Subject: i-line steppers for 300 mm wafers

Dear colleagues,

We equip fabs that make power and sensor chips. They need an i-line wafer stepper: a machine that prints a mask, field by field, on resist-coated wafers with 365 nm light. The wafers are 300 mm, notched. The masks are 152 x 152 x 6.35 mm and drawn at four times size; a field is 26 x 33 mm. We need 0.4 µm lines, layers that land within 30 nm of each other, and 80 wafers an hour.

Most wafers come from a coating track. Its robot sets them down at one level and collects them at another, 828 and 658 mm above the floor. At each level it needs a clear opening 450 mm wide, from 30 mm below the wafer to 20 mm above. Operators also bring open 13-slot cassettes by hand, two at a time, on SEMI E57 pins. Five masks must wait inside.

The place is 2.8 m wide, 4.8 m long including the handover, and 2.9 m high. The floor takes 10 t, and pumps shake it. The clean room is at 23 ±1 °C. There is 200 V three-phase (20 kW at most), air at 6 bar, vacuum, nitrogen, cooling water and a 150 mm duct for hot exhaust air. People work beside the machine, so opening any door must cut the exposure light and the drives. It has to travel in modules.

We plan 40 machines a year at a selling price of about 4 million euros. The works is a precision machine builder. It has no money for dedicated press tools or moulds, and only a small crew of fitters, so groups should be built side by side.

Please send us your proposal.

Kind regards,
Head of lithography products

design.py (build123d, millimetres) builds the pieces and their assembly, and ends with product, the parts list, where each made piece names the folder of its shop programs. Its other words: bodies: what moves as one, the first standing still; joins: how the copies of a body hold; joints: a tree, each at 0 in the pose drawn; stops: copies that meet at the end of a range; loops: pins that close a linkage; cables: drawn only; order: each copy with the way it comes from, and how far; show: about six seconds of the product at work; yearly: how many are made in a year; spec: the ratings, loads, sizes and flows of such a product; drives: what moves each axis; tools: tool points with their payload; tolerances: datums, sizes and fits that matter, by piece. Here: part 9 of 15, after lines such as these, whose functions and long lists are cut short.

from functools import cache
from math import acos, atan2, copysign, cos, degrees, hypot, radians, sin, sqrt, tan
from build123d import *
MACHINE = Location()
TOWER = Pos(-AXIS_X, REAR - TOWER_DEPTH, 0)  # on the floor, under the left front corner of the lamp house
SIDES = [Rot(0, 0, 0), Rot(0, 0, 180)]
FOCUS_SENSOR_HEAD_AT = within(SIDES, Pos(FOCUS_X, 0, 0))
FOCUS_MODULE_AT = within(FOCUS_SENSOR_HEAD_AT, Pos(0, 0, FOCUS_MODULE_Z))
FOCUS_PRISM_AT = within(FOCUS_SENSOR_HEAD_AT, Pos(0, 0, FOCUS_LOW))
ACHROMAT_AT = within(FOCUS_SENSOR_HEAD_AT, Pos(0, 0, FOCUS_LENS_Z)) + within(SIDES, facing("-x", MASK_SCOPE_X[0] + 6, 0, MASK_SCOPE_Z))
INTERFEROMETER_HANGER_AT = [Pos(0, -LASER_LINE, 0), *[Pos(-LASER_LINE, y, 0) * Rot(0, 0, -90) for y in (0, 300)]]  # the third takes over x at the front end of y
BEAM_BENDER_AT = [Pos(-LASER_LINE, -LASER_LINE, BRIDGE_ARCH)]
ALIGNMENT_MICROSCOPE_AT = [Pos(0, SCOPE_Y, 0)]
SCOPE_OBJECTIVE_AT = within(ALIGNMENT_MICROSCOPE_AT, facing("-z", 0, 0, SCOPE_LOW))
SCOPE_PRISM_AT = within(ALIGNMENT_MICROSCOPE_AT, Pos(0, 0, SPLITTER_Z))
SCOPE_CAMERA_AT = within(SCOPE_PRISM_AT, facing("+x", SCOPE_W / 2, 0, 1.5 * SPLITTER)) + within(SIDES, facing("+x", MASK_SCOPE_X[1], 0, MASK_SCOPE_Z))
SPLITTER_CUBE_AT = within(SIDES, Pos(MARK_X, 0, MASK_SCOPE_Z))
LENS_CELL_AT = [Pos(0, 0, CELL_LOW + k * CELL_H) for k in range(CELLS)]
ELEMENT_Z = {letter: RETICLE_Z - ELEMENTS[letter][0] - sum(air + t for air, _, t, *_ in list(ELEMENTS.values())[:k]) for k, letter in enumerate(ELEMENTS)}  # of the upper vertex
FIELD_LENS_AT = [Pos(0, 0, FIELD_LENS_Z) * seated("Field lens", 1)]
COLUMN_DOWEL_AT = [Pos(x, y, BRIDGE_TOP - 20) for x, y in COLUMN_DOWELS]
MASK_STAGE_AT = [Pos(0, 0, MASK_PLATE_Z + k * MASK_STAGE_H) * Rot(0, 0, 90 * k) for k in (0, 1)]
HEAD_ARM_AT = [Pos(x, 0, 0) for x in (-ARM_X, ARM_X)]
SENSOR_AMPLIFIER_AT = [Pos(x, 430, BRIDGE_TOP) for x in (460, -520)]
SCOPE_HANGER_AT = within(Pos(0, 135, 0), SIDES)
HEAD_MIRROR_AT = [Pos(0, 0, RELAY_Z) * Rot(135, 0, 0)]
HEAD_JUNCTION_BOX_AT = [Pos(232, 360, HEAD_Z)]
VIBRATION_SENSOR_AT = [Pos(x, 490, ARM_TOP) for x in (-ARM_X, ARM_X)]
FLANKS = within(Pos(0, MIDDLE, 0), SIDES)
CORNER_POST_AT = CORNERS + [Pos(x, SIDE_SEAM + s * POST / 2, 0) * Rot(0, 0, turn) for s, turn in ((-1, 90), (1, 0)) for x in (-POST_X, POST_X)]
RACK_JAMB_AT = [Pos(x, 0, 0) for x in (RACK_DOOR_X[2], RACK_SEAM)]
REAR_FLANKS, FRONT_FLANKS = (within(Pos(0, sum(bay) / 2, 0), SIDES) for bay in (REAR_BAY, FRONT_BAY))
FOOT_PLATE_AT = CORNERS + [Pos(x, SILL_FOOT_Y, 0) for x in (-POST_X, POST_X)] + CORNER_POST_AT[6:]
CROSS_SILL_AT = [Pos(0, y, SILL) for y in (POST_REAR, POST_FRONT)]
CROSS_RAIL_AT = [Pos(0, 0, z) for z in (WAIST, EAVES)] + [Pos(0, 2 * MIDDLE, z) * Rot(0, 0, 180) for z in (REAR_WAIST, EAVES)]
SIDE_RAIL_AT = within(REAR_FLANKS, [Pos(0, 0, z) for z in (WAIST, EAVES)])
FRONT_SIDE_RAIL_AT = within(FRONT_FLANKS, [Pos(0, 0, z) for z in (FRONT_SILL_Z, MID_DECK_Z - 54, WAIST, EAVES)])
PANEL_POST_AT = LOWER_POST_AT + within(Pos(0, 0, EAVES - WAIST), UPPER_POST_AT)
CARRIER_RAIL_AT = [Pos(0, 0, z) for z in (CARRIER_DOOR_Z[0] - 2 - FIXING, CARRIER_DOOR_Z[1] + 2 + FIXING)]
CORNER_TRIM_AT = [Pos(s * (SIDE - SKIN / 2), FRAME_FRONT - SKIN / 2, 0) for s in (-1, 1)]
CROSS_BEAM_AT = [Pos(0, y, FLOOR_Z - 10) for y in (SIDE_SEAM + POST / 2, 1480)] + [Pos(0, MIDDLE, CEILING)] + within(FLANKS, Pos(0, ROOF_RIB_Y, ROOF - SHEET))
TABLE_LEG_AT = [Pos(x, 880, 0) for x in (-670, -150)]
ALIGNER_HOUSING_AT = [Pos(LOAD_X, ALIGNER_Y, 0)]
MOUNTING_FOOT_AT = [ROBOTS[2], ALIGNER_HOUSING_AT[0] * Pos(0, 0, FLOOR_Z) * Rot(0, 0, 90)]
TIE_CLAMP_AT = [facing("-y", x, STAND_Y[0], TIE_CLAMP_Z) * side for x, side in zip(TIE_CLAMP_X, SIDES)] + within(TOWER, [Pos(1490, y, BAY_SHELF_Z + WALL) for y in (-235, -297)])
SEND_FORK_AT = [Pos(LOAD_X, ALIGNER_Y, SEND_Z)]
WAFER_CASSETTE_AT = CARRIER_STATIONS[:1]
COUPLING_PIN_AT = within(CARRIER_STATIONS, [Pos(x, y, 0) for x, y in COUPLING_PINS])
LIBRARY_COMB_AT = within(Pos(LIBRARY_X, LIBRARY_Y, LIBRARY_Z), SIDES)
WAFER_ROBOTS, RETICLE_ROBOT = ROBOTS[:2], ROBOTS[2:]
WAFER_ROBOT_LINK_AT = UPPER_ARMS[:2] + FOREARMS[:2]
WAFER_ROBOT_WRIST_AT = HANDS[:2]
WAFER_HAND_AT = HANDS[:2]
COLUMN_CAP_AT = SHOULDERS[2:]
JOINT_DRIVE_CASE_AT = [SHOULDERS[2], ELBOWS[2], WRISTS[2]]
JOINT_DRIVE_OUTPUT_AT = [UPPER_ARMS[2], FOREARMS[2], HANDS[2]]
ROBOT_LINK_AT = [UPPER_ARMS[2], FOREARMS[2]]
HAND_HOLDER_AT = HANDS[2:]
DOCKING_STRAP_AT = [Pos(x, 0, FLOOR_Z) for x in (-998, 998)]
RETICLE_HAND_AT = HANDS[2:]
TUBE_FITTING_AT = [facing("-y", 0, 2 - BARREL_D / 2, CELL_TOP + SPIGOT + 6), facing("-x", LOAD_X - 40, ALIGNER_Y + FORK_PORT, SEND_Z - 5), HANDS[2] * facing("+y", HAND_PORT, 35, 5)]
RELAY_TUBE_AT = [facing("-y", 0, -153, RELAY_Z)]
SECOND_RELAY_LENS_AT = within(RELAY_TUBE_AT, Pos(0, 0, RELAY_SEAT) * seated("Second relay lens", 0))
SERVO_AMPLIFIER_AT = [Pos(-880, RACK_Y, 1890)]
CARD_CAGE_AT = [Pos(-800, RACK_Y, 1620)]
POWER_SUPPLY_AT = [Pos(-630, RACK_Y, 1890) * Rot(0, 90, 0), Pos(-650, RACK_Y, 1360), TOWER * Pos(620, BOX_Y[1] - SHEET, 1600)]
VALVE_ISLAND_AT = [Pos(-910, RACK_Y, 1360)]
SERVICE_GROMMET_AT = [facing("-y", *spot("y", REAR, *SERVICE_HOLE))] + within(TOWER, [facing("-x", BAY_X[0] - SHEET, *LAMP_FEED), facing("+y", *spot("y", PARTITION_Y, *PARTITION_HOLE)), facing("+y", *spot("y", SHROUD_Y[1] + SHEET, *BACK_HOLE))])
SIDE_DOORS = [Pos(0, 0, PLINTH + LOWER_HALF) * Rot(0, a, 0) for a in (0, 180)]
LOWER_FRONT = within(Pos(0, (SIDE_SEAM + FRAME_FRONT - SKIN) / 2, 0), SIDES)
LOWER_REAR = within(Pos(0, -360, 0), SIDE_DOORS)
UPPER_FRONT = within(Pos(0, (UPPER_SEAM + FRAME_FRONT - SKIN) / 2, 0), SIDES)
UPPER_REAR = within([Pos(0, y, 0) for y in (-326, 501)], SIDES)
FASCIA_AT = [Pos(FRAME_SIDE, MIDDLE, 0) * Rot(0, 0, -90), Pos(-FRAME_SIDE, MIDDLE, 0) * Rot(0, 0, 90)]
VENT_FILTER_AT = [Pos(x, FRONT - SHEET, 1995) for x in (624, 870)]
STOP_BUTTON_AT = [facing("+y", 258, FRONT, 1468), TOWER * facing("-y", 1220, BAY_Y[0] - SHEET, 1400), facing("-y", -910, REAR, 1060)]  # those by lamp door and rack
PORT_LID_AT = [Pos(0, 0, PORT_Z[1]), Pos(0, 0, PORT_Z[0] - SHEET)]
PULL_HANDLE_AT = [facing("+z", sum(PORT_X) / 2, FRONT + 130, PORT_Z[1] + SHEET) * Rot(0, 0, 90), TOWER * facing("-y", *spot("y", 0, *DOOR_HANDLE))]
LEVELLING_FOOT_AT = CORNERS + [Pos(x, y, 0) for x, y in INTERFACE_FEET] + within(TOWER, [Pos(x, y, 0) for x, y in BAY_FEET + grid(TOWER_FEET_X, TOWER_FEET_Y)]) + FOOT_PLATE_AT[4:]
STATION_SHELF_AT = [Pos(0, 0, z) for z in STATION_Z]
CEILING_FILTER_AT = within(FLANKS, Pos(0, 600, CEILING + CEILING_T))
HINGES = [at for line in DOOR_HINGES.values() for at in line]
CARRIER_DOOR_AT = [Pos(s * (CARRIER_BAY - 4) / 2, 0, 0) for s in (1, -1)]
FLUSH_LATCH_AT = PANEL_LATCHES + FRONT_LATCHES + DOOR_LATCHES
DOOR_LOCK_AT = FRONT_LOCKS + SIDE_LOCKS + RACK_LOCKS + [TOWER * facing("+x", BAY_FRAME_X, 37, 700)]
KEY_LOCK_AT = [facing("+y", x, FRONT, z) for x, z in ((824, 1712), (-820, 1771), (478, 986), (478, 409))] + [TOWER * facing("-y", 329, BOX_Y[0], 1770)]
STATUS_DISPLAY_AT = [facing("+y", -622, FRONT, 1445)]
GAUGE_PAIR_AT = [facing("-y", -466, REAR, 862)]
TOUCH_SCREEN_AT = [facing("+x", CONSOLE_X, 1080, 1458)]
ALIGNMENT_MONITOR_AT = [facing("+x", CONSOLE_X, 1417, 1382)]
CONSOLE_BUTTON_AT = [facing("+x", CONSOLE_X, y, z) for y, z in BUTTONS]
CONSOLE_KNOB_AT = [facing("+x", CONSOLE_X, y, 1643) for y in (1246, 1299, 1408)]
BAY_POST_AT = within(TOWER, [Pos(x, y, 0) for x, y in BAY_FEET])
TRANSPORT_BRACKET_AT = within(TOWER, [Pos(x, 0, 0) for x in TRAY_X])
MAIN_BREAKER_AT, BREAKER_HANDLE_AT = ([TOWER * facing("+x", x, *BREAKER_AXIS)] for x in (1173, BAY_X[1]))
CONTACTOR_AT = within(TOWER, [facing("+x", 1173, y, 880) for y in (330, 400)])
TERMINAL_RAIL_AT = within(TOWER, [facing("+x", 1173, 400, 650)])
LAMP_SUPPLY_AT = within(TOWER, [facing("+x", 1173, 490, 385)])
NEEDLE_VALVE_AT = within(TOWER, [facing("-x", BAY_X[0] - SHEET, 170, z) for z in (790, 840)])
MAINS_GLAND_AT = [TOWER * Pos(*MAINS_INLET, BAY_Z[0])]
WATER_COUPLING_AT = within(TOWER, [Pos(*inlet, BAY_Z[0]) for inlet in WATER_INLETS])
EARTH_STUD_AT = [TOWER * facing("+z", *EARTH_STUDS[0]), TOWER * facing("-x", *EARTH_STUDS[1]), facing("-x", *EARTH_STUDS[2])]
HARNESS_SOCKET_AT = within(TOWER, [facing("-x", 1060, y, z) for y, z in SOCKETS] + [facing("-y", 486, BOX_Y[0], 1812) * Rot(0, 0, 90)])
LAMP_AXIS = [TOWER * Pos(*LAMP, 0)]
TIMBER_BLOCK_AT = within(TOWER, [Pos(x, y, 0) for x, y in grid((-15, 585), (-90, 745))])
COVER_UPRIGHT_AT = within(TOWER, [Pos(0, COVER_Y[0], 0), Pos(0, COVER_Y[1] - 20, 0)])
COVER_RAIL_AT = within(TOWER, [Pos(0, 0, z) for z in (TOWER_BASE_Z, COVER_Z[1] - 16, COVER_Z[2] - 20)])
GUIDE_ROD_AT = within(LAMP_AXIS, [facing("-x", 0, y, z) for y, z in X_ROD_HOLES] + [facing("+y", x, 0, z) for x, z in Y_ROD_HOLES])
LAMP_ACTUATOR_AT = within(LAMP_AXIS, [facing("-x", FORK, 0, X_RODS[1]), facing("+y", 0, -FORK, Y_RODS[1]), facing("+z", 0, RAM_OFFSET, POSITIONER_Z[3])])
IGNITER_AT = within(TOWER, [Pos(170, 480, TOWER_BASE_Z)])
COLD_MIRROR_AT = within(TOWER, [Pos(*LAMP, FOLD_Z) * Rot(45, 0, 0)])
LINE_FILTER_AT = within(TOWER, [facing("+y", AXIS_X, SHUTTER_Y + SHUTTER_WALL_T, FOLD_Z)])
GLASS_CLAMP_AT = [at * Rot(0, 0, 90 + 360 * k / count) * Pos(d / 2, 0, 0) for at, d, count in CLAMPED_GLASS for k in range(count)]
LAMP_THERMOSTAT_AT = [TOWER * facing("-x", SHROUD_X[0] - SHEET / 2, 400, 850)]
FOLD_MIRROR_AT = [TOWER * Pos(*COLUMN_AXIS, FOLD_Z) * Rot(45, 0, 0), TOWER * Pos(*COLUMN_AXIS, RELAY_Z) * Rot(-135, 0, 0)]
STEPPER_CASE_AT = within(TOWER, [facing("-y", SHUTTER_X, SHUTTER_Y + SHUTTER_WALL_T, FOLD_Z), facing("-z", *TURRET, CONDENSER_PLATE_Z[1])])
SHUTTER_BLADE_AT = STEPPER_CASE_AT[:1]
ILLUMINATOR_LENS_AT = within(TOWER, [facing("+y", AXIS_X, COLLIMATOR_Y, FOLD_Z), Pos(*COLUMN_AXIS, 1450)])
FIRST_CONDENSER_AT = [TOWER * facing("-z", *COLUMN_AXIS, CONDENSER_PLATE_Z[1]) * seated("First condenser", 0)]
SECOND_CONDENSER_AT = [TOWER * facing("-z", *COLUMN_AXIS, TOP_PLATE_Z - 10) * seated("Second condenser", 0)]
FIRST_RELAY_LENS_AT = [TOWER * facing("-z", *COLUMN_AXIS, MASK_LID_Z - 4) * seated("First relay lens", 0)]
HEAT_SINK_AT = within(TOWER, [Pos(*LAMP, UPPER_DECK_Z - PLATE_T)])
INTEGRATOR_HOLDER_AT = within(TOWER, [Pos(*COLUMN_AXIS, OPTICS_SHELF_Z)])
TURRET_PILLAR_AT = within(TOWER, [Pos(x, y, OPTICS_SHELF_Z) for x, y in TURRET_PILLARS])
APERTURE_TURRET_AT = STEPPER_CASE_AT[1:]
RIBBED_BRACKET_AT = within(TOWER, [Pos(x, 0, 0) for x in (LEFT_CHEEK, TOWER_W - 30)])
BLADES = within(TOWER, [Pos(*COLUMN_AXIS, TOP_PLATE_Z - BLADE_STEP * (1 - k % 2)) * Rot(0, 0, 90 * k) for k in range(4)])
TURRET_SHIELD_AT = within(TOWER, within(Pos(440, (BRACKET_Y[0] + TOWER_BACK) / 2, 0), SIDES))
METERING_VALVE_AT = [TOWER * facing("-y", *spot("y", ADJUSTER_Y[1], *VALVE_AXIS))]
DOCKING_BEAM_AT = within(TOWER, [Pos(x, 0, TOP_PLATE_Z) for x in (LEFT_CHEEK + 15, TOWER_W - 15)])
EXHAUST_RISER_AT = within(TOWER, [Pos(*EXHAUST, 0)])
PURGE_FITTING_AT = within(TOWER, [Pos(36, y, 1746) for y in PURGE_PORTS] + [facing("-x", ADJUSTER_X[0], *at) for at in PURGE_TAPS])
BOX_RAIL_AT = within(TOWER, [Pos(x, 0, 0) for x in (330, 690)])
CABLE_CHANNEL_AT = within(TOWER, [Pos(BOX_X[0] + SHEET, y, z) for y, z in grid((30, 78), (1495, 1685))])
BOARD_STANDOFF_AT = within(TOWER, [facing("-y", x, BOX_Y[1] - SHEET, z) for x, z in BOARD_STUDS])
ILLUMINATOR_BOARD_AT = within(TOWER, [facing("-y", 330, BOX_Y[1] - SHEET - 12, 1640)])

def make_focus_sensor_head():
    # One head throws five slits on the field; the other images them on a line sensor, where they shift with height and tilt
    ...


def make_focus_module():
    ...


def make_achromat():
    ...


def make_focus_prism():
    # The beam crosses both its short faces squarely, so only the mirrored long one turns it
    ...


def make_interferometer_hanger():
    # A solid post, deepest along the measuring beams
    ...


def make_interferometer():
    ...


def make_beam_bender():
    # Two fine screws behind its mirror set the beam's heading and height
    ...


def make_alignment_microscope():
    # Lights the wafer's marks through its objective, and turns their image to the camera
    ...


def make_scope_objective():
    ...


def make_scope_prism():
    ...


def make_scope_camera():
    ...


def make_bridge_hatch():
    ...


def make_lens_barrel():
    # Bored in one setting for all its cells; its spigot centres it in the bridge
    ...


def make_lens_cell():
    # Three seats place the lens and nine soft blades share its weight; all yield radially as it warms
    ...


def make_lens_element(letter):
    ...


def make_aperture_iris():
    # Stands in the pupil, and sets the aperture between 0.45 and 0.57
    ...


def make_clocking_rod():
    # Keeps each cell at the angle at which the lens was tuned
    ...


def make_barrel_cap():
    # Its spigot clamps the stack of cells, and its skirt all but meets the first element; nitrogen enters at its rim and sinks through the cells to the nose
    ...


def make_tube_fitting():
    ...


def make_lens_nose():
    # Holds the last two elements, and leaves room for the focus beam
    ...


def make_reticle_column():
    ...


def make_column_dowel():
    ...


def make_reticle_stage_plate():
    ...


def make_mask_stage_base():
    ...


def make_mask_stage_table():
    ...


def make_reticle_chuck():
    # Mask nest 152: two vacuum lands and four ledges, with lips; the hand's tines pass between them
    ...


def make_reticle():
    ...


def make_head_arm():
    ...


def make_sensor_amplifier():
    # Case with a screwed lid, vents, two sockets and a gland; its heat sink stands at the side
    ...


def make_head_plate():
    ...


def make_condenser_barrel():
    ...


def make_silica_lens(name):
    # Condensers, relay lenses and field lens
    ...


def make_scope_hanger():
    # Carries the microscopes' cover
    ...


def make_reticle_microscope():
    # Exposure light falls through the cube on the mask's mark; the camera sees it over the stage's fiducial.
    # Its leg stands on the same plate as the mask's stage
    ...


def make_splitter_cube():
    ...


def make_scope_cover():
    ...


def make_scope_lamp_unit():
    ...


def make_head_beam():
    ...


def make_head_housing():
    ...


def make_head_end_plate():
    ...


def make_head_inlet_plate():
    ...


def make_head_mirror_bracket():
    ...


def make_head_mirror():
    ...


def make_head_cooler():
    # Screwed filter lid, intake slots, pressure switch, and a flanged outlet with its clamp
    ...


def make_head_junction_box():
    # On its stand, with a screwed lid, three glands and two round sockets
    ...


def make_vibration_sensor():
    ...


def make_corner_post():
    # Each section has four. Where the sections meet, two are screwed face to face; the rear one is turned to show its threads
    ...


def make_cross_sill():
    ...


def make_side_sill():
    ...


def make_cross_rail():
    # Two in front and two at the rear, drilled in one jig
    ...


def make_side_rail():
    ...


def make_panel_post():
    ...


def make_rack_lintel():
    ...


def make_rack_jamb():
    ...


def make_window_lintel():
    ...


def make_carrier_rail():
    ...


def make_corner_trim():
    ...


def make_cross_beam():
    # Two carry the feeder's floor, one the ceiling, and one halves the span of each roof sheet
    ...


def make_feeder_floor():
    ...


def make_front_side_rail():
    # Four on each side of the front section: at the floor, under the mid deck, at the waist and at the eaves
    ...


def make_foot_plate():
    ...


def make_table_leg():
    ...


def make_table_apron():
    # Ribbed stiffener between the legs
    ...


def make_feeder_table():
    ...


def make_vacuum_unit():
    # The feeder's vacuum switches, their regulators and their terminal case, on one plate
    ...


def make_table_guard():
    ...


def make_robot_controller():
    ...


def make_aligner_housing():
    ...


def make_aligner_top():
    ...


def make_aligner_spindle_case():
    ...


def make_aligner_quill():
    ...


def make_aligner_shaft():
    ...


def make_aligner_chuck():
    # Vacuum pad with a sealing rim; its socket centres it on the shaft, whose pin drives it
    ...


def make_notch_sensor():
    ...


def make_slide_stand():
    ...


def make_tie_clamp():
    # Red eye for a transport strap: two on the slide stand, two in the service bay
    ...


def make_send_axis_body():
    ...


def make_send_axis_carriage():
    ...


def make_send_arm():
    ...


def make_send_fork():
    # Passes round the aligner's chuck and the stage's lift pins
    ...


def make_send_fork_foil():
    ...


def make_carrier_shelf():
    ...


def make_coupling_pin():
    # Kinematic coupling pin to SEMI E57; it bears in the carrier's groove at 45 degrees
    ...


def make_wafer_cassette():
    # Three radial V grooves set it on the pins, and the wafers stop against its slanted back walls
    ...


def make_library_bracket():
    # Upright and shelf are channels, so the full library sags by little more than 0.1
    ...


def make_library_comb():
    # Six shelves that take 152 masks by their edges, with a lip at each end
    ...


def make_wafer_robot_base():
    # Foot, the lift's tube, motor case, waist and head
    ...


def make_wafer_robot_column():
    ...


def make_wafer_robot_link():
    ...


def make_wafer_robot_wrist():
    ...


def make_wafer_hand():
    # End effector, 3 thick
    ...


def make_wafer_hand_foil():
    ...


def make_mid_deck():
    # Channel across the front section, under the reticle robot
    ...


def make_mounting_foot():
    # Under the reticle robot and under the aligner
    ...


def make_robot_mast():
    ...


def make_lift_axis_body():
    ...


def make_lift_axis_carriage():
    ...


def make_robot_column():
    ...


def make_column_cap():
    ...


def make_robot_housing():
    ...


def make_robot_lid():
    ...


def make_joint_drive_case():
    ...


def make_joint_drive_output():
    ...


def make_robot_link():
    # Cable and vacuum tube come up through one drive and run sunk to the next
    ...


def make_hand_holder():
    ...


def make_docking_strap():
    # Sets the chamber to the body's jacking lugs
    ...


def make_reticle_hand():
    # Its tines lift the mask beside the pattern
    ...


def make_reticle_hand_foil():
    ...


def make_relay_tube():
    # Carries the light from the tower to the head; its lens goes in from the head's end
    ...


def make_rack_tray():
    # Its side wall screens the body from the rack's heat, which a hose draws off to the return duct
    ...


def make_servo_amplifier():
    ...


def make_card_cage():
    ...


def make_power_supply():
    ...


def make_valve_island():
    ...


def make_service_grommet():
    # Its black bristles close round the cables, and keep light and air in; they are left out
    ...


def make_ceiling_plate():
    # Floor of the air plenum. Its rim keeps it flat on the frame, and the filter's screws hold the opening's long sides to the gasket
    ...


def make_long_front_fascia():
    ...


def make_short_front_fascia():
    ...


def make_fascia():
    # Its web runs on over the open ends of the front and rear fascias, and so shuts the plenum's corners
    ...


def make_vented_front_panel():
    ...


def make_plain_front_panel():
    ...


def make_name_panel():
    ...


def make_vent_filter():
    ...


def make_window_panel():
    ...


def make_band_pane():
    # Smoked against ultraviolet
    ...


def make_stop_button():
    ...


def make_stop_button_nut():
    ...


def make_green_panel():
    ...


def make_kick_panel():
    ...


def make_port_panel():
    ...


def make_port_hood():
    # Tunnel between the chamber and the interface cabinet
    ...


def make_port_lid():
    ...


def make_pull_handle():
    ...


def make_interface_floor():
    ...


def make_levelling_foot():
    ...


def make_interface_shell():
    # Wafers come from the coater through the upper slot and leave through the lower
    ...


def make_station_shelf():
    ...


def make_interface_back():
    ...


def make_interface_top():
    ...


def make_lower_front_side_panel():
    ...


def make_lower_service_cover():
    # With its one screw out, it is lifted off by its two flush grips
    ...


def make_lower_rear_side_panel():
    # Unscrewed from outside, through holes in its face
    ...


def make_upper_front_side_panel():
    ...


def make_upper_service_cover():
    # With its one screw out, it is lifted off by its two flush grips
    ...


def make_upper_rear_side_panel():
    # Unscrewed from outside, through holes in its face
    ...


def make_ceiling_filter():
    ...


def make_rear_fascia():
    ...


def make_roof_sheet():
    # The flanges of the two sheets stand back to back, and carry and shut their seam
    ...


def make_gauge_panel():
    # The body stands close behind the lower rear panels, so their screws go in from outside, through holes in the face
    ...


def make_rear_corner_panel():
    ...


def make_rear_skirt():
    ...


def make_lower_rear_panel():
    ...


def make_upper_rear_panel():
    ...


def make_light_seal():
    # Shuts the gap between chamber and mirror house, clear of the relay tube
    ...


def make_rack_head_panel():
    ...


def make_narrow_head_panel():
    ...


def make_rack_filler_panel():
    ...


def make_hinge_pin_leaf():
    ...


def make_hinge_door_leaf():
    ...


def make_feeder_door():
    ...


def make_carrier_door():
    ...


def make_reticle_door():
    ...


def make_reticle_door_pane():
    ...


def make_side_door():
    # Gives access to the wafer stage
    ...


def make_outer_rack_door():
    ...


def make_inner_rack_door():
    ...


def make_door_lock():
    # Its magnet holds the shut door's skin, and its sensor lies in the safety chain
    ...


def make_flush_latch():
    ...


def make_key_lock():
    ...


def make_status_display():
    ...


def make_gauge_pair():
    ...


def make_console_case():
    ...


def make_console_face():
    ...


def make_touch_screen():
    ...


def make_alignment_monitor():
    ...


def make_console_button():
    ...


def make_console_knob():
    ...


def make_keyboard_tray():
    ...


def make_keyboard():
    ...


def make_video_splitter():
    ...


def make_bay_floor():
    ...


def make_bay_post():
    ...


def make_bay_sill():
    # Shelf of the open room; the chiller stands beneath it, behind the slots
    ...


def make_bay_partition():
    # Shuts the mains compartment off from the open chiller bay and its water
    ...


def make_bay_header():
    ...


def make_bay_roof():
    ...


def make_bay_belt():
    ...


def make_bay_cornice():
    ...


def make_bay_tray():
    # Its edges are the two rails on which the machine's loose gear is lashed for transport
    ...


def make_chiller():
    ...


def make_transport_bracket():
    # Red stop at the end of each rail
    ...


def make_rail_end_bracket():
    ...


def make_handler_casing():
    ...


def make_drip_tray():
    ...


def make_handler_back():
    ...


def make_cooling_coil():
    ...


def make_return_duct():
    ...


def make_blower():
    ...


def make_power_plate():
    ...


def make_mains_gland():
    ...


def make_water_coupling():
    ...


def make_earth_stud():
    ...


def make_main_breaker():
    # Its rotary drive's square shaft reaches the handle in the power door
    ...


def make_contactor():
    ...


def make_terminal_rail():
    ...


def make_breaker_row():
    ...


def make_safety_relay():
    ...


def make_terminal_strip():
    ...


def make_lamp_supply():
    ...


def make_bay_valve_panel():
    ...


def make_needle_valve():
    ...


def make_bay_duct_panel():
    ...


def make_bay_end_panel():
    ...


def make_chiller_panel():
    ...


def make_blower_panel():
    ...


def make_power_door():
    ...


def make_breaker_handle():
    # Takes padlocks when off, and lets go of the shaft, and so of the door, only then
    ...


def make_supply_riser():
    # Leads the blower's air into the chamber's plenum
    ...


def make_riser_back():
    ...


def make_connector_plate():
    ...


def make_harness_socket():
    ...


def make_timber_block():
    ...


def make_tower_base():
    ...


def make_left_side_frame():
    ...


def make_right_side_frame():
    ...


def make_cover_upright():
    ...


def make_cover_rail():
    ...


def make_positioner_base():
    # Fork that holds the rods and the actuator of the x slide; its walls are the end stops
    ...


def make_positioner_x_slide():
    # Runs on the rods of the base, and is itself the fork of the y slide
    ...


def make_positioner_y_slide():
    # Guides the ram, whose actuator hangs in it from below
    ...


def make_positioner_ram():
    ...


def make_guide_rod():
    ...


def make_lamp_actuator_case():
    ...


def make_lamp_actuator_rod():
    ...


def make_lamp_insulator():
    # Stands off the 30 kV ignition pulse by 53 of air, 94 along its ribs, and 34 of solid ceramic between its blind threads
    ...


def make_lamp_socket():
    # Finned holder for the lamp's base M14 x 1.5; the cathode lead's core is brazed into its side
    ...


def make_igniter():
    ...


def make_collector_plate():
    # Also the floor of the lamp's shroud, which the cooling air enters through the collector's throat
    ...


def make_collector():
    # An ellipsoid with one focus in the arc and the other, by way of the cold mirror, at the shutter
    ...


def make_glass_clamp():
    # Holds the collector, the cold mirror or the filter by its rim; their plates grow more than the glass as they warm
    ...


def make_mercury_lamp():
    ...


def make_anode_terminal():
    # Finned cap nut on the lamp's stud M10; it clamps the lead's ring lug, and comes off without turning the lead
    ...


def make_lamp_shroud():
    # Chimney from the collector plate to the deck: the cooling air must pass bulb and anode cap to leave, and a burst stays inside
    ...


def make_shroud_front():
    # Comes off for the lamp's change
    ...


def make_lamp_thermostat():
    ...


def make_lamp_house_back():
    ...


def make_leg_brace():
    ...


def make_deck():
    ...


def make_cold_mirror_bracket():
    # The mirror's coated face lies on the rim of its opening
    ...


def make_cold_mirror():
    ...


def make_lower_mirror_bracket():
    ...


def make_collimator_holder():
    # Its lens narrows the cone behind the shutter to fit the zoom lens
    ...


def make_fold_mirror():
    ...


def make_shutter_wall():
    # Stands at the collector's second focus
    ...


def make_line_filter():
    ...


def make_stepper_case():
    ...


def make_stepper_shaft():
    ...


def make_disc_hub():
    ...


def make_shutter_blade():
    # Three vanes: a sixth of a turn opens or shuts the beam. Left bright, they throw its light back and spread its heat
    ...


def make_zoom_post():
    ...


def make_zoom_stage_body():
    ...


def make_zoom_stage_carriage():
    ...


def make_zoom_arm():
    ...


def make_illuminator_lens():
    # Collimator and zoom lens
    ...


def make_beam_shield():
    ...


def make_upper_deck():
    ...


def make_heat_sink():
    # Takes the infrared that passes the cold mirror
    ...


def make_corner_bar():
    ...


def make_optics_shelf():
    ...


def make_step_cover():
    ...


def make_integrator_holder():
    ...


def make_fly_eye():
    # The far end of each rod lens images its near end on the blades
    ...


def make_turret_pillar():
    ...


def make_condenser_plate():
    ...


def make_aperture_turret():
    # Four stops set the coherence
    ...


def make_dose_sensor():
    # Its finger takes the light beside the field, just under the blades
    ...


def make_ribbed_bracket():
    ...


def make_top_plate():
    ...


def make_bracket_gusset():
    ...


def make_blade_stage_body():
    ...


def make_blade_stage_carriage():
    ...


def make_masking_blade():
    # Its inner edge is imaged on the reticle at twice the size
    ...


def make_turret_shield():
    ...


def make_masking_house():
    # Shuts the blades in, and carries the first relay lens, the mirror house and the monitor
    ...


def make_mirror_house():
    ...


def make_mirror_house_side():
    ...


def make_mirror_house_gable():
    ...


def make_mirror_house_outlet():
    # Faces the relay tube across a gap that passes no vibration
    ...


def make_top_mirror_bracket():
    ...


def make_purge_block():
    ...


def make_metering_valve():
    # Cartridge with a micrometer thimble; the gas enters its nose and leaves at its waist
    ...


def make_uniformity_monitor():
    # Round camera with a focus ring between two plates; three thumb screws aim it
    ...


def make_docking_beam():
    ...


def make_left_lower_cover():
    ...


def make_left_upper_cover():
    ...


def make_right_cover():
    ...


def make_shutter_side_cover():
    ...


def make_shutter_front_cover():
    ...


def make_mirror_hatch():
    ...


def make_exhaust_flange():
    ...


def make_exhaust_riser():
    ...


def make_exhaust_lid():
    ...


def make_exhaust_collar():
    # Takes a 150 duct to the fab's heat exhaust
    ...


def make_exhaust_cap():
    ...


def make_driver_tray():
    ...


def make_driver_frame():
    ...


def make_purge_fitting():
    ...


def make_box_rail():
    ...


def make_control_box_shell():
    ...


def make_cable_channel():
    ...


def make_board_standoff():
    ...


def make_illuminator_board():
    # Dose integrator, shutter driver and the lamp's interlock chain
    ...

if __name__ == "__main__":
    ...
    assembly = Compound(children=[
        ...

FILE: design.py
        *[at * make_focus_sensor_head() for at in FOCUS_SENSOR_HEAD_AT],  # Focus sensor head
        *[at * make_achromat() for at in ACHROMAT_AT],  # Achromat
        FOCUS_MODULE_AT[0] * make_focus_module(),  # Slit projector-1
        FOCUS_MODULE_AT[1] * make_focus_module(),  # Line sensor-1
        *[at * make_focus_prism() for at in FOCUS_PRISM_AT],  # Focus prism
        *[at * make_interferometer_hanger() for at in INTERFEROMETER_HANGER_AT],  # Interferometer hanger
        *[at * make_interferometer() for at in INTERFEROMETER_HANGER_AT],  # Interferometer
        *[at * make_beam_bender() for at in BEAM_BENDER_AT],  # Beam bender
        *[at * make_alignment_microscope() for at in ALIGNMENT_MICROSCOPE_AT],  # Alignment microscope
        *[at * make_scope_objective() for at in SCOPE_OBJECTIVE_AT],  # Scope objective
        *[at * make_scope_prism() for at in SCOPE_PRISM_AT],  # Scope prism
        *[at * make_scope_camera() for at in SCOPE_CAMERA_AT],  # Scope camera
        MACHINE * make_bridge_hatch(),  # Bridge hatch-1
        MACHINE * make_lens_barrel(),  # Lens barrel-1
        *[at * make_lens_cell() for at in LENS_CELL_AT],  # Lens cell
        Pos(0, 0, ELEMENT_Z["A"]) * make_lens_element("A"),  # Lens element A-1
        Pos(0, 0, ELEMENT_Z["B"]) * make_lens_element("B"),  # Lens element B-1
        Pos(0, 0, ELEMENT_Z["C"]) * make_lens_element("C"),  # Lens element C-1
        Pos(0, 0, ELEMENT_Z["D"]) * make_lens_element("D"),  # Lens element D-1
        Pos(0, 0, ELEMENT_Z["E"]) * make_lens_element("E"),  # Lens element E-1
        Pos(0, 0, ELEMENT_Z["F"]) * make_lens_element("F"),  # Lens element F-1
        Pos(0, 0, ELEMENT_Z["G"]) * make_lens_element("G"),  # Lens element G-1
        Pos(0, 0, ELEMENT_Z["H"]) * make_lens_element("H"),  # Lens element H-1
        Pos(0, 0, ELEMENT_Z["I"]) * make_lens_element("I"),  # Lens element I-1
        Pos(0, 0, ELEMENT_Z["J"]) * make_lens_element("J"),  # Lens element J-1
        Pos(0, 0, ELEMENT_Z["K"]) * make_lens_element("K"),  # Lens element K-1
        Pos(0, 0, ELEMENT_Z["L"]) * make_lens_element("L"),  # Lens element L-1
        MACHINE * make_aperture_iris(),  # Aperture iris-1
        MACHINE * make_clocking_rod(),  # Clocking rod-1
        MACHINE * make_barrel_cap(),  # Barrel cap-1
        *[at * make_tube_fitting() for at in TUBE_FITTING_AT],  # Tube fitting
        MACHINE * make_lens_nose(),  # Lens nose-1
        MACHINE * make_reticle_column(),  # Reticle column-1
        *[at * make_column_dowel() for at in COLUMN_DOWEL_AT],  # Column dowel
        MACHINE * make_reticle_stage_plate(),  # Reticle stage plate-1
        *[at * make_mask_stage_base() for at in MASK_STAGE_AT],  # Mask stage base
        *[at * make_mask_stage_table() for at in MASK_STAGE_AT],  # Mask stage table
        MACHINE * make_reticle_chuck(),  # Reticle chuck-1
        MACHINE * make_reticle(),  # Reticle-1
        *[at * make_head_arm() for at in HEAD_ARM_AT],  # Head arm
        *[at * make_sensor_amplifier() for at in SENSOR_AMPLIFIER_AT],  # Sensor amplifier
        MACHINE * make_head_plate(),  # Head plate-1
        MACHINE * make_condenser_barrel(),  # Condenser barrel-1
        *[at * make_silica_lens("Field lens") for at in FIELD_LENS_AT],  # Field lens
        *[at * make_scope_hanger() for at in SCOPE_HANGER_AT],  # Scope hanger
        *[at * make_reticle_microscope() for at in SIDES],  # Reticle microscope
        *[at * make_splitter_cube() for at in SPLITTER_CUBE_AT],  # Splitter cube
        MACHINE * make_scope_cover(),  # Scope cover-1
        MACHINE * make_scope_lamp_unit(),  # Scope lamp unit-1
        MACHINE * make_head_beam(),  # Head beam-1
        MACHINE * make_head_housing(),  # Head housing-1
        MACHINE * make_head_end_plate(),  # Head end plate-1
        MACHINE * make_head_inlet_plate(),  # Head inlet plate-1
        MACHINE * make_head_mirror_bracket(),  # Head mirror bracket-1
        *[at * make_head_mirror() for at in HEAD_MIRROR_AT],  # Head mirror
        MACHINE * make_head_cooler(),  # Head cooler-1
        *[at * make_head_junction_box() for at in HEAD_JUNCTION_BOX_AT],  # Head junction box
        *[at * make_vibration_sensor() for at in VIBRATION_SENSOR_AT],  # Vibration sensor
        *[at * make_corner_post() for at in CORNER_POST_AT],  # Corner post
        *[at * make_cross_sill() for at in CROSS_SILL_AT],  # Cross sill
        *[at * make_side_sill() for at in REAR_FLANKS],  # Side sill
        *[at * make_cross_rail() for at in CROSS_RAIL_AT],  # Cross rail
        *[at * make_side_rail() for at in SIDE_RAIL_AT],  # Side rail
        *[at * make_panel_post() for at in PANEL_POST_AT],  # Panel post
        MACHINE * make_rack_lintel(),  # Rack lintel-1
        *[at * make_rack_jamb() for at in RACK_JAMB_AT],  # Rack jamb
        MACHINE * make_window_lintel(),  # Window lintel-1
        *[at * make_carrier_rail() for at in CARRIER_RAIL_AT],  # Carrier rail
        *[at * make_corner_trim() for at in CORNER_TRIM_AT],  # Corner trim
        *[at * make_cross_beam() for at in CROSS_BEAM_AT],  # Cross beam
        MACHINE * make_feeder_floor(),  # Feeder floor-1
        *[at * make_front_side_rail() for at in FRONT_SIDE_RAIL_AT],  # Front side rail
        *[at * make_foot_plate() for at in FOOT_PLATE_AT],  # Foot plate
        *[at * make_table_leg() for at in TABLE_LEG_AT],  # Table leg
        MACHINE * make_table_apron(),  # Table apron-1
        MACHINE * make_feeder_table(),  # Feeder table-1
        MACHINE * make_table_guard(),  # Table guard-1
        MACHINE * make_vacuum_unit(),  # Vacuum unit-1
        MACHINE * make_robot_controller(),  # Robot controller-1
        *[at * make_aligner_housing() for at in ALIGNER_HOUSING_AT],  # Aligner housing
        *[at * make_aligner_top() for at in ALIGNER_HOUSING_AT],  # Aligner top
        *[at * make_aligner_spindle_case() for at in ALIGNER_HOUSING_AT],  # Aligner spindle case
        *[at * make_aligner_quill() for at in ALIGNER_HOUSING_AT],  # Aligner quill
        *[at * make_aligner_shaft() for at in ALIGNER_HOUSING_AT],  # Aligner shaft
        *[at * make_aligner_chuck() for at in ALIGNER_HOUSING_AT],  # Aligner chuck
        *[at * make_notch_sensor() for at in ALIGNER_HOUSING_AT],  # Notch sensor
        MACHINE * make_slide_stand(),  # Slide stand-1
        *[at * make_tie_clamp() for at in TIE_CLAMP_AT],  # Tie clamp
        MACHINE * make_send_axis_body(),  # Send axis body-1
        MACHINE * make_send_axis_carriage(),  # Send axis carriage-1
        MACHINE * make_send_arm(),  # Send arm-1
        *[at * make_send_fork() for at in SEND_FORK_AT],  # Send fork
        *[at * make_send_fork_foil() for at in SEND_FORK_AT],  # Send fork foil
        MACHINE * make_carrier_shelf(),  # Carrier shelf-1
        *[at * make_coupling_pin() for at in COUPLING_PIN_AT],  # Coupling pin
        *[at * make_wafer_cassette() for at in WAFER_CASSETTE_AT],  # Wafer cassette
        MACHINE * make_library_bracket(),  # Library bracket-1
        *[at * make_library_comb() for at in LIBRARY_COMB_AT],  # Library comb
        *[at * make_wafer_robot_base() for at in WAFER_ROBOTS],  # Wafer robot base
        *[at * make_wafer_robot_column() for at in WAFER_ROBOTS],  # Wafer robot column
        *[at * make_wafer_robot_link() for at in WAFER_ROBOT_LINK_AT],  # Wafer robot link
        *[at * make_wafer_robot_wrist() for at in WAFER_ROBOT_WRIST_AT],  # Wafer robot wrist
        *[at * make_wafer_hand() for at in WAFER_HAND_AT],  # Wafer hand
        *[at * make_wafer_hand_foil() for at in WAFER_HAND_AT],  # Wafer hand foil
        MACHINE * make_mid_deck(),  # Mid deck-1
        *[at * make_mounting_foot() for at in MOUNTING_FOOT_AT],  # Mounting foot
        *[at * make_robot_mast() for at in RETICLE_ROBOT],  # Robot mast
        *[at * make_lift_axis_body() for at in RETICLE_ROBOT],  # Lift axis body
        *[at * make_lift_axis_carriage() for at in RETICLE_ROBOT],  # Lift axis carriage
        *[at * make_robot_column() for at in RETICLE_ROBOT],  # Robot column
        *[at * make_column_cap() for at in COLUMN_CAP_AT],  # Column cap
        *[at * make_robot_housing() for at in RETICLE_ROBOT],  # Robot housing
        *[at * make_robot_lid() for at in RETICLE_ROBOT],  # Robot lid
        *[at * make_joint_drive_case() for at in JOINT_DRIVE_CASE_AT],  # Joint drive case
        *[at * make_joint_drive_output() for at in JOINT_DRIVE_OUTPUT_AT],  # Joint drive output
        *[at * make_robot_link() for at in ROBOT_LINK_AT],  # Robot link
        *[at * make_hand_holder() for at in HAND_HOLDER_AT],  # Hand holder
        *[at * make_docking_strap() for at in DOCKING_STRAP_AT],  # Docking strap
        *[at * make_reticle_hand() for at in RETICLE_HAND_AT],  # Reticle hand
        *[at * make_reticle_hand_foil() for at in RETICLE_HAND_AT],  # Reticle hand foil
        *[at * make_relay_tube() for at in RELAY_TUBE_AT],  # Relay tube
        *[at * make_silica_lens("Second relay lens") for at in SECOND_RELAY_LENS_AT],  # Second relay lens
        MACHINE * make_rack_tray(),  # Rack tray-1
        *[at * make_servo_amplifier() for at in SERVO_AMPLIFIER_AT],  # Servo amplifier
        *[at * make_card_cage() for at in CARD_CAGE_AT],  # Card cage
        *[at * make_power_supply() for at in POWER_SUPPLY_AT],  # Power supply
        *[at * make_valve_island() for at in VALVE_ISLAND_AT],  # Valve island
        *[at * make_service_grommet() for at in SERVICE_GROMMET_AT],  # Service grommet
        *[at * make_ceiling_plate() for at in FLANKS],  # Ceiling plate
        MACHINE * make_long_front_fascia(),  # Long front fascia-1
        MACHINE * make_short_front_fascia(),  # Short front fascia-1
        *[at * make_fascia() for at in FASCIA_AT],  # Fascia
        MACHINE * make_vented_front_panel(),  # Vented front panel-1
        MACHINE * make_plain_front_panel(),  # Plain front panel-1
        MACHINE * make_name_panel(),  # Name panel-1
        *[at * make_vent_filter() for at in VENT_FILTER_AT],  # Vent filter
        MACHINE * make_window_panel(),  # Window panel-1
        MACHINE * make_band_pane(),  # Band pane-1
        *[at * make_stop_button() for at in STOP_BUTTON_AT],  # Stop button
        *[at * make_stop_button_nut() for at in STOP_BUTTON_AT],  # Stop button nut
        MACHINE * make_green_panel(),  # Green panel-1
        MACHINE * make_kick_panel(),  # Kick panel-1
        MACHINE * make_port_panel(),  # Port panel-1
        MACHINE * make_port_hood(),  # Port hood-1
        *[at * make_port_lid() for at in PORT_LID_AT],  # Port lid
        *[at * make_pull_handle() for at in PULL_HANDLE_AT],  # Pull handle
        MACHINE * make_interface_floor(),  # Interface floor-1
        *[at * make_levelling_foot() for at in LEVELLING_FOOT_AT],  # Levelling foot
        MACHINE * make_interface_shell(),  # Interface shell-1
        *[at * make_station_shelf() for at in STATION_SHELF_AT],  # Station shelf
        MACHINE * make_interface_back(),  # Interface back-1
        MACHINE * make_interface_top(),  # Interface top-1
        *[at * make_lower_front_side_panel() for at in LOWER_FRONT],  # Lower front side panel
        *[at * make_lower_service_cover() for at in LOWER_FRONT],  # Lower service cover
        *[at * make_lower_rear_side_panel() for at in LOWER_REAR],  # Lower rear side panel
        *[at * make_upper_front_side_panel() for at in UPPER_FRONT],  # Upper front side panel
        *[at * make_upper_service_cover() for at in UPPER_FRONT],  # Upper service cover
        *[at * make_upper_rear_side_panel() for at in UPPER_REAR],  # Upper rear side panel
        *[at * make_ceiling_filter() for at in CEILING_FILTER_AT],  # Ceiling filter
        MACHINE * make_rear_fascia(),  # Rear fascia-1
        *[at * make_roof_sheet() for at in FLANKS],  # Roof sheet
        MACHINE * make_gauge_panel(),  # Gauge panel-1
        MACHINE * make_rear_corner_panel(),  # Rear corner panel-1
        MACHINE * make_rear_skirt(),  # Rear skirt-1
        MACHINE * make_lower_rear_panel(),  # Lower rear panel-1
        MACHINE * make_upper_rear_panel(),  # Upper rear panel-1
        MACHINE * make_light_seal(),  # Light seal-1
        MACHINE * make_rack_head_panel(),  # Rack head panel-1
        MACHINE * make_narrow_head_panel(),  # Narrow head panel-1
        MACHINE * make_rack_filler_panel(),  # Rack filler panel-1
        *[at * make_hinge_pin_leaf() for at in HINGES],  # Hinge pin leaf
        *[at * make_hinge_door_leaf() for at in HINGES],  # Hinge door leaf
        MACHINE * make_feeder_door(),  # Feeder door-1
        *[at * make_carrier_door() for at in CARRIER_DOOR_AT],  # Carrier door
        MACHINE * make_reticle_door(),  # Reticle door-1
        MACHINE * make_reticle_door_pane(),  # Reticle door pane-1
        *[at * make_side_door() for at in SIDE_DOORS],  # Side door
        MACHINE * make_outer_rack_door(),  # Outer rack door-1
        MACHINE * make_inner_rack_door(),  # Inner rack door-1
        *[at * make_door_lock() for at in DOOR_LOCK_AT],  # Door lock
        *[at * make_flush_latch() for at in FLUSH_LATCH_AT],  # Flush latch
        *[at * make_key_lock() for at in KEY_LOCK_AT],  # Key lock
        *[at * make_status_display() for at in STATUS_DISPLAY_AT],  # Status display
        *[at * make_gauge_pair() for at in GAUGE_PAIR_AT],  # Gauge pair
        MACHINE * make_console_case(),  # Console case-1
        MACHINE * make_console_face(),  # Console face-1
        *[at * make_touch_screen() for at in TOUCH_SCREEN_AT],  # Touch screen
        *[at * make_alignment_monitor() for at in ALIGNMENT_MONITOR_AT],  # Alignment monitor
        *[at * make_console_button() for at in CONSOLE_BUTTON_AT],  # Console button
        *[at * make_console_knob() for at in CONSOLE_KNOB_AT],  # Console knob
        MACHINE * make_keyboard_tray(),  # Keyboard tray-1
        MACHINE * make_keyboard(),  # Keyboard-1
        MACHINE * make_video_splitter(),  # Video splitter-1
        TOWER * make_bay_floor(),  # Bay floor-1
        *[at * make_bay_post() for at in BAY_POST_AT],  # Bay post
        TOWER * make_bay_sill(),  # Bay sill-1
        TOWER * make_bay_partition(),  # Bay partition-1
        TOWER * make_bay_header(),  # Bay header-1
        TOWER * make_bay_roof(),  # Bay roof-1
        TOWER * make_bay_belt(),  # Bay belt-1
        TOWER * make_bay_cornice(),  # Bay cornice-1
        TOWER * make_bay_tray(),  # Bay tray-1
        TOWER * make_chiller(),  # Chiller-1
        *[at * make_transport_bracket() for at in TRANSPORT_BRACKET_AT],  # Transport bracket
        TOWER * make_rail_end_bracket(),  # Rail end bracket-1
        TOWER * make_handler_casing(),  # Handler casing-1
        TOWER * make_drip_tray(),  # Drip tray-1
        TOWER * make_handler_back(),  # Handler back-1
        TOWER * make_cooling_coil(),  # Cooling coil-1
        TOWER * make_return_duct(),  # Return duct-1
        TOWER * make_blower(),  # Blower-1
        TOWER * make_power_plate(),  # Power plate-1
        *[at * make_mains_gland() for at in MAINS_GLAND_AT],  # Mains gland
        *[at * make_water_coupling() for at in WATER_COUPLING_AT],  # Water coupling
        *[at * make_earth_stud() for at in EARTH_STUD_AT],  # Earth stud

        *[at * make_main_breaker() for at in MAIN_BREAKER_AT],  # Main breaker
        *[at * make_contactor() for at in CONTACTOR_AT],  # Contactor
        *[at * make_terminal_rail() for at in TERMINAL_RAIL_AT],  # Terminal rail
        *[at * make_breaker_row() for at in TERMINAL_RAIL_AT],  # Breaker row
        *[at * make_safety_relay() for at in TERMINAL_RAIL_AT],  # Safety relay
        *[at * make_terminal_strip() for at in TERMINAL_RAIL_AT],  # Terminal strip
        *[at * make_lamp_supply() for at in LAMP_SUPPLY_AT],  # Lamp supply
        TOWER * make_bay_valve_panel(),  # Bay valve panel-1
        *[at * make_needle_valve() for at in NEEDLE_VALVE_AT],  # Needle valve
        TOWER * make_bay_duct_panel(),  # Bay duct panel-1
        TOWER * make_bay_end_panel(),  # Bay end panel-1
        TOWER * make_chiller_panel(),  # Chiller panel-1
        TOWER * make_blower_panel(),  # Blower panel-1
        TOWER * make_power_door(),  # Power door-1
        *[at * make_breaker_handle() for at in BREAKER_HANDLE_AT],  # Breaker handle
        TOWER * make_supply_riser(),  # Supply riser-1
        TOWER * make_riser_back(),  # Riser back-1
        TOWER * make_connector_plate(),  # Connector plate-1
        *[at * make_harness_socket() for at in HARNESS_SOCKET_AT],  # Harness socket
        *[at * make_timber_block() for at in TIMBER_BLOCK_AT],  # Timber block
        TOWER * make_tower_base(),  # Tower base-1
        TOWER * make_left_side_frame(),  # Left side frame-1
        TOWER * make_right_side_frame(),  # Right side frame-1
        *[at * make_cover_upright() for at in COVER_UPRIGHT_AT],  # Cover upright
        *[at * make_cover_rail() for at in COVER_RAIL_AT],  # Cover rail
        *[at * make_positioner_base() for at in LAMP_AXIS],  # Positioner base
        *[at * make_positioner_x_slide() for at in LAMP_AXIS],  # Positioner x slide
        *[at * make_positioner_y_slide() for at in LAMP_AXIS],  # Positioner y slide
        *[at * make_positioner_ram() for at in LAMP_AXIS],  # Positioner ram
        *[at * make_guide_rod() for at in GUIDE_ROD_AT],  # Guide rod
        *[at * make_lamp_actuator_case() for at in LAMP_ACTUATOR_AT],  # Lamp actuator case
        *[at * make_lamp_actuator_rod() for at in LAMP_ACTUATOR_AT],  # Lamp actuator rod
        *[at * make_lamp_insulator() for at in LAMP_AXIS],  # Lamp insulator
        *[at * make_lamp_socket() for at in LAMP_AXIS],  # Lamp socket
        *[at * make_igniter() for at in IGNITER_AT],  # Igniter
        TOWER * make_collector_plate(),  # Collector plate-1
        *[at * make_collector() for at in LAMP_AXIS],  # Collector
        *[at * make_glass_clamp() for at in GLASS_CLAMP_AT],  # Glass clamp
        *[at * make_mercury_lamp() for at in LAMP_AXIS],  # Mercury lamp
        *[at * make_anode_terminal() for at in LAMP_AXIS],  # Anode terminal
        TOWER * make_lamp_shroud(),  # Lamp shroud-1
        TOWER * make_shroud_front(),  # Shroud front-1
        *[at * make_lamp_thermostat() for at in LAMP_THERMOSTAT_AT],  # Lamp thermostat
        TOWER * make_lamp_house_back(),  # Lamp house back-1
        TOWER * make_leg_brace(),  # Leg brace-1
        TOWER * make_deck(),  # Deck-1
        TOWER * make_cold_mirror_bracket(),  # Cold mirror bracket-1
        *[at * make_cold_mirror() for at in COLD_MIRROR_AT],  # Cold mirror
        TOWER * make_lower_mirror_bracket(),  # Lower mirror bracket-1
        TOWER * make_collimator_holder(),  # Collimator holder-1
        *[at * make_fold_mirror() for at in FOLD_MIRROR_AT],  # Fold mirror
        TOWER * make_shutter_wall(),  # Shutter wall-1
        LINE_FILTER_AT[0] * make_line_filter(),  # Line filter-1
        *[at * make_stepper_case() for at in STEPPER_CASE_AT],  # Stepper case
        *[at * make_stepper_shaft() for at in STEPPER_CASE_AT],  # Stepper shaft
        *[at * make_disc_hub() for at in STEPPER_CASE_AT],  # Disc hub
        *[at * make_shutter_blade() for at in SHUTTER_BLADE_AT],  # Shutter blade
        TOWER * make_zoom_post(),  # Zoom post-1
        TOWER * make_zoom_stage_body(),  # Zoom stage body-1
        TOWER * make_zoom_stage_carriage(),  # Zoom stage carriage-1
        TOWER * make_zoom_arm(),  # Zoom arm-1
        *[at * make_illuminator_lens() for at in ILLUMINATOR_LENS_AT],  # Illuminator lens
        TOWER * make_beam_shield(),  # Beam shield-1
        TOWER * make_upper_deck(),  # Upper deck-1
        *[at * make_heat_sink() for at in HEAT_SINK_AT],  # Heat sink
        TOWER * make_corner_bar(),  # Corner bar-1
        TOWER * make_optics_shelf(),  # Optics shelf-1
        TOWER * make_step_cover(),  # Step cover-1
        *[at * make_integrator_holder() for at in INTEGRATOR_HOLDER_AT],  # Integrator holder
        *[at * make_fly_eye() for at in INTEGRATOR_HOLDER_AT],  # Fly eye
        *[at * make_turret_pillar() for at in TURRET_PILLAR_AT],  # Turret pillar
        TOWER * make_condenser_plate(),  # Condenser plate-1
        *[at * make_aperture_turret() for at in APERTURE_TURRET_AT],  # Aperture turret
        TOWER * make_dose_sensor(),  # Dose sensor-1
        *[at * make_ribbed_bracket() for at in RIBBED_BRACKET_AT],  # Ribbed bracket
        TOWER * make_top_plate(),  # Top plate-1
        TOWER * make_bracket_gusset(),  # Bracket gusset-1
        *[at * make_blade_stage_body() for at in BLADES],  # Blade stage body
        *[at * make_blade_stage_carriage() for at in BLADES],  # Blade stage carriage
        *[at * make_masking_blade() for at in BLADES],  # Masking blade
        *[at * make_turret_shield() for at in TURRET_SHIELD_AT],  # Turret shield
        TOWER * make_masking_house(),  # Masking house-1
        *[at * make_silica_lens("First condenser") for at in FIRST_CONDENSER_AT],  # First condenser
        *[at * make_silica_lens("Second condenser") for at in SECOND_CONDENSER_AT],  # Second condenser
        *[at * make_silica_lens("First relay lens") for at in FIRST_RELAY_LENS_AT],  # First relay lens
        TOWER * make_mirror_house(),  # Mirror house-1
        TOWER * make_mirror_house_side(),  # Mirror house side-1
        TOWER * make_mirror_house_gable(),  # Mirror house gable-1
        TOWER * make_mirror_house_outlet(),  # Mirror house outlet-1
        TOWER * make_top_mirror_bracket(),  # Top mirror bracket-1
        TOWER * make_purge_block(),  # Purge block-1
        *[at * make_metering_valve() for at in METERING_VALVE_AT],  # Metering valve
        TOWER * make_uniformity_monitor(),  # Uniformity monitor-1
        *[at * make_docking_beam() for at in DOCKING_BEAM_AT],  # Docking beam
        TOWER * make_left_lower_cover(),  # Left lower cover-1
        TOWER * make_left_upper_cover(),  # Left upper cover-1
        TOWER * make_right_cover(),  # Right cover-1
        TOWER * make_shutter_side_cover(),  # Shutter side cover-1
        TOWER * make_shutter_front_cover(),  # Shutter front cover-1
        TOWER * make_mirror_hatch(),  # Mirror hatch-1
        TOWER * make_exhaust_flange(),  # Exhaust flange-1
        *[at * make_exhaust_riser() for at in EXHAUST_RISER_AT],  # Exhaust riser
        *[at * make_exhaust_lid() for at in EXHAUST_RISER_AT],  # Exhaust lid
        *[at * make_exhaust_collar() for at in EXHAUST_RISER_AT],  # Exhaust collar
        *[at * make_exhaust_cap() for at in EXHAUST_RISER_AT],  # Exhaust cap
        TOWER * make_driver_tray(),  # Driver tray-1
        TOWER * make_driver_frame(),  # Driver frame-1
        *[at * make_purge_fitting() for at in PURGE_FITTING_AT],  # Purge fitting
        *[at * make_box_rail() for at in BOX_RAIL_AT],  # Box rail
        TOWER * make_control_box_shell(),  # Control box shell-1
        *[at * make_cable_channel() for at in CABLE_CHANNEL_AT],  # Cable channel
        *[at * make_board_standoff() for at in BOARD_STANDOFF_AT],  # Board standoff
        *[at * make_illuminator_board() for at in ILLUMINATOR_BOARD_AT],  # Illuminator board
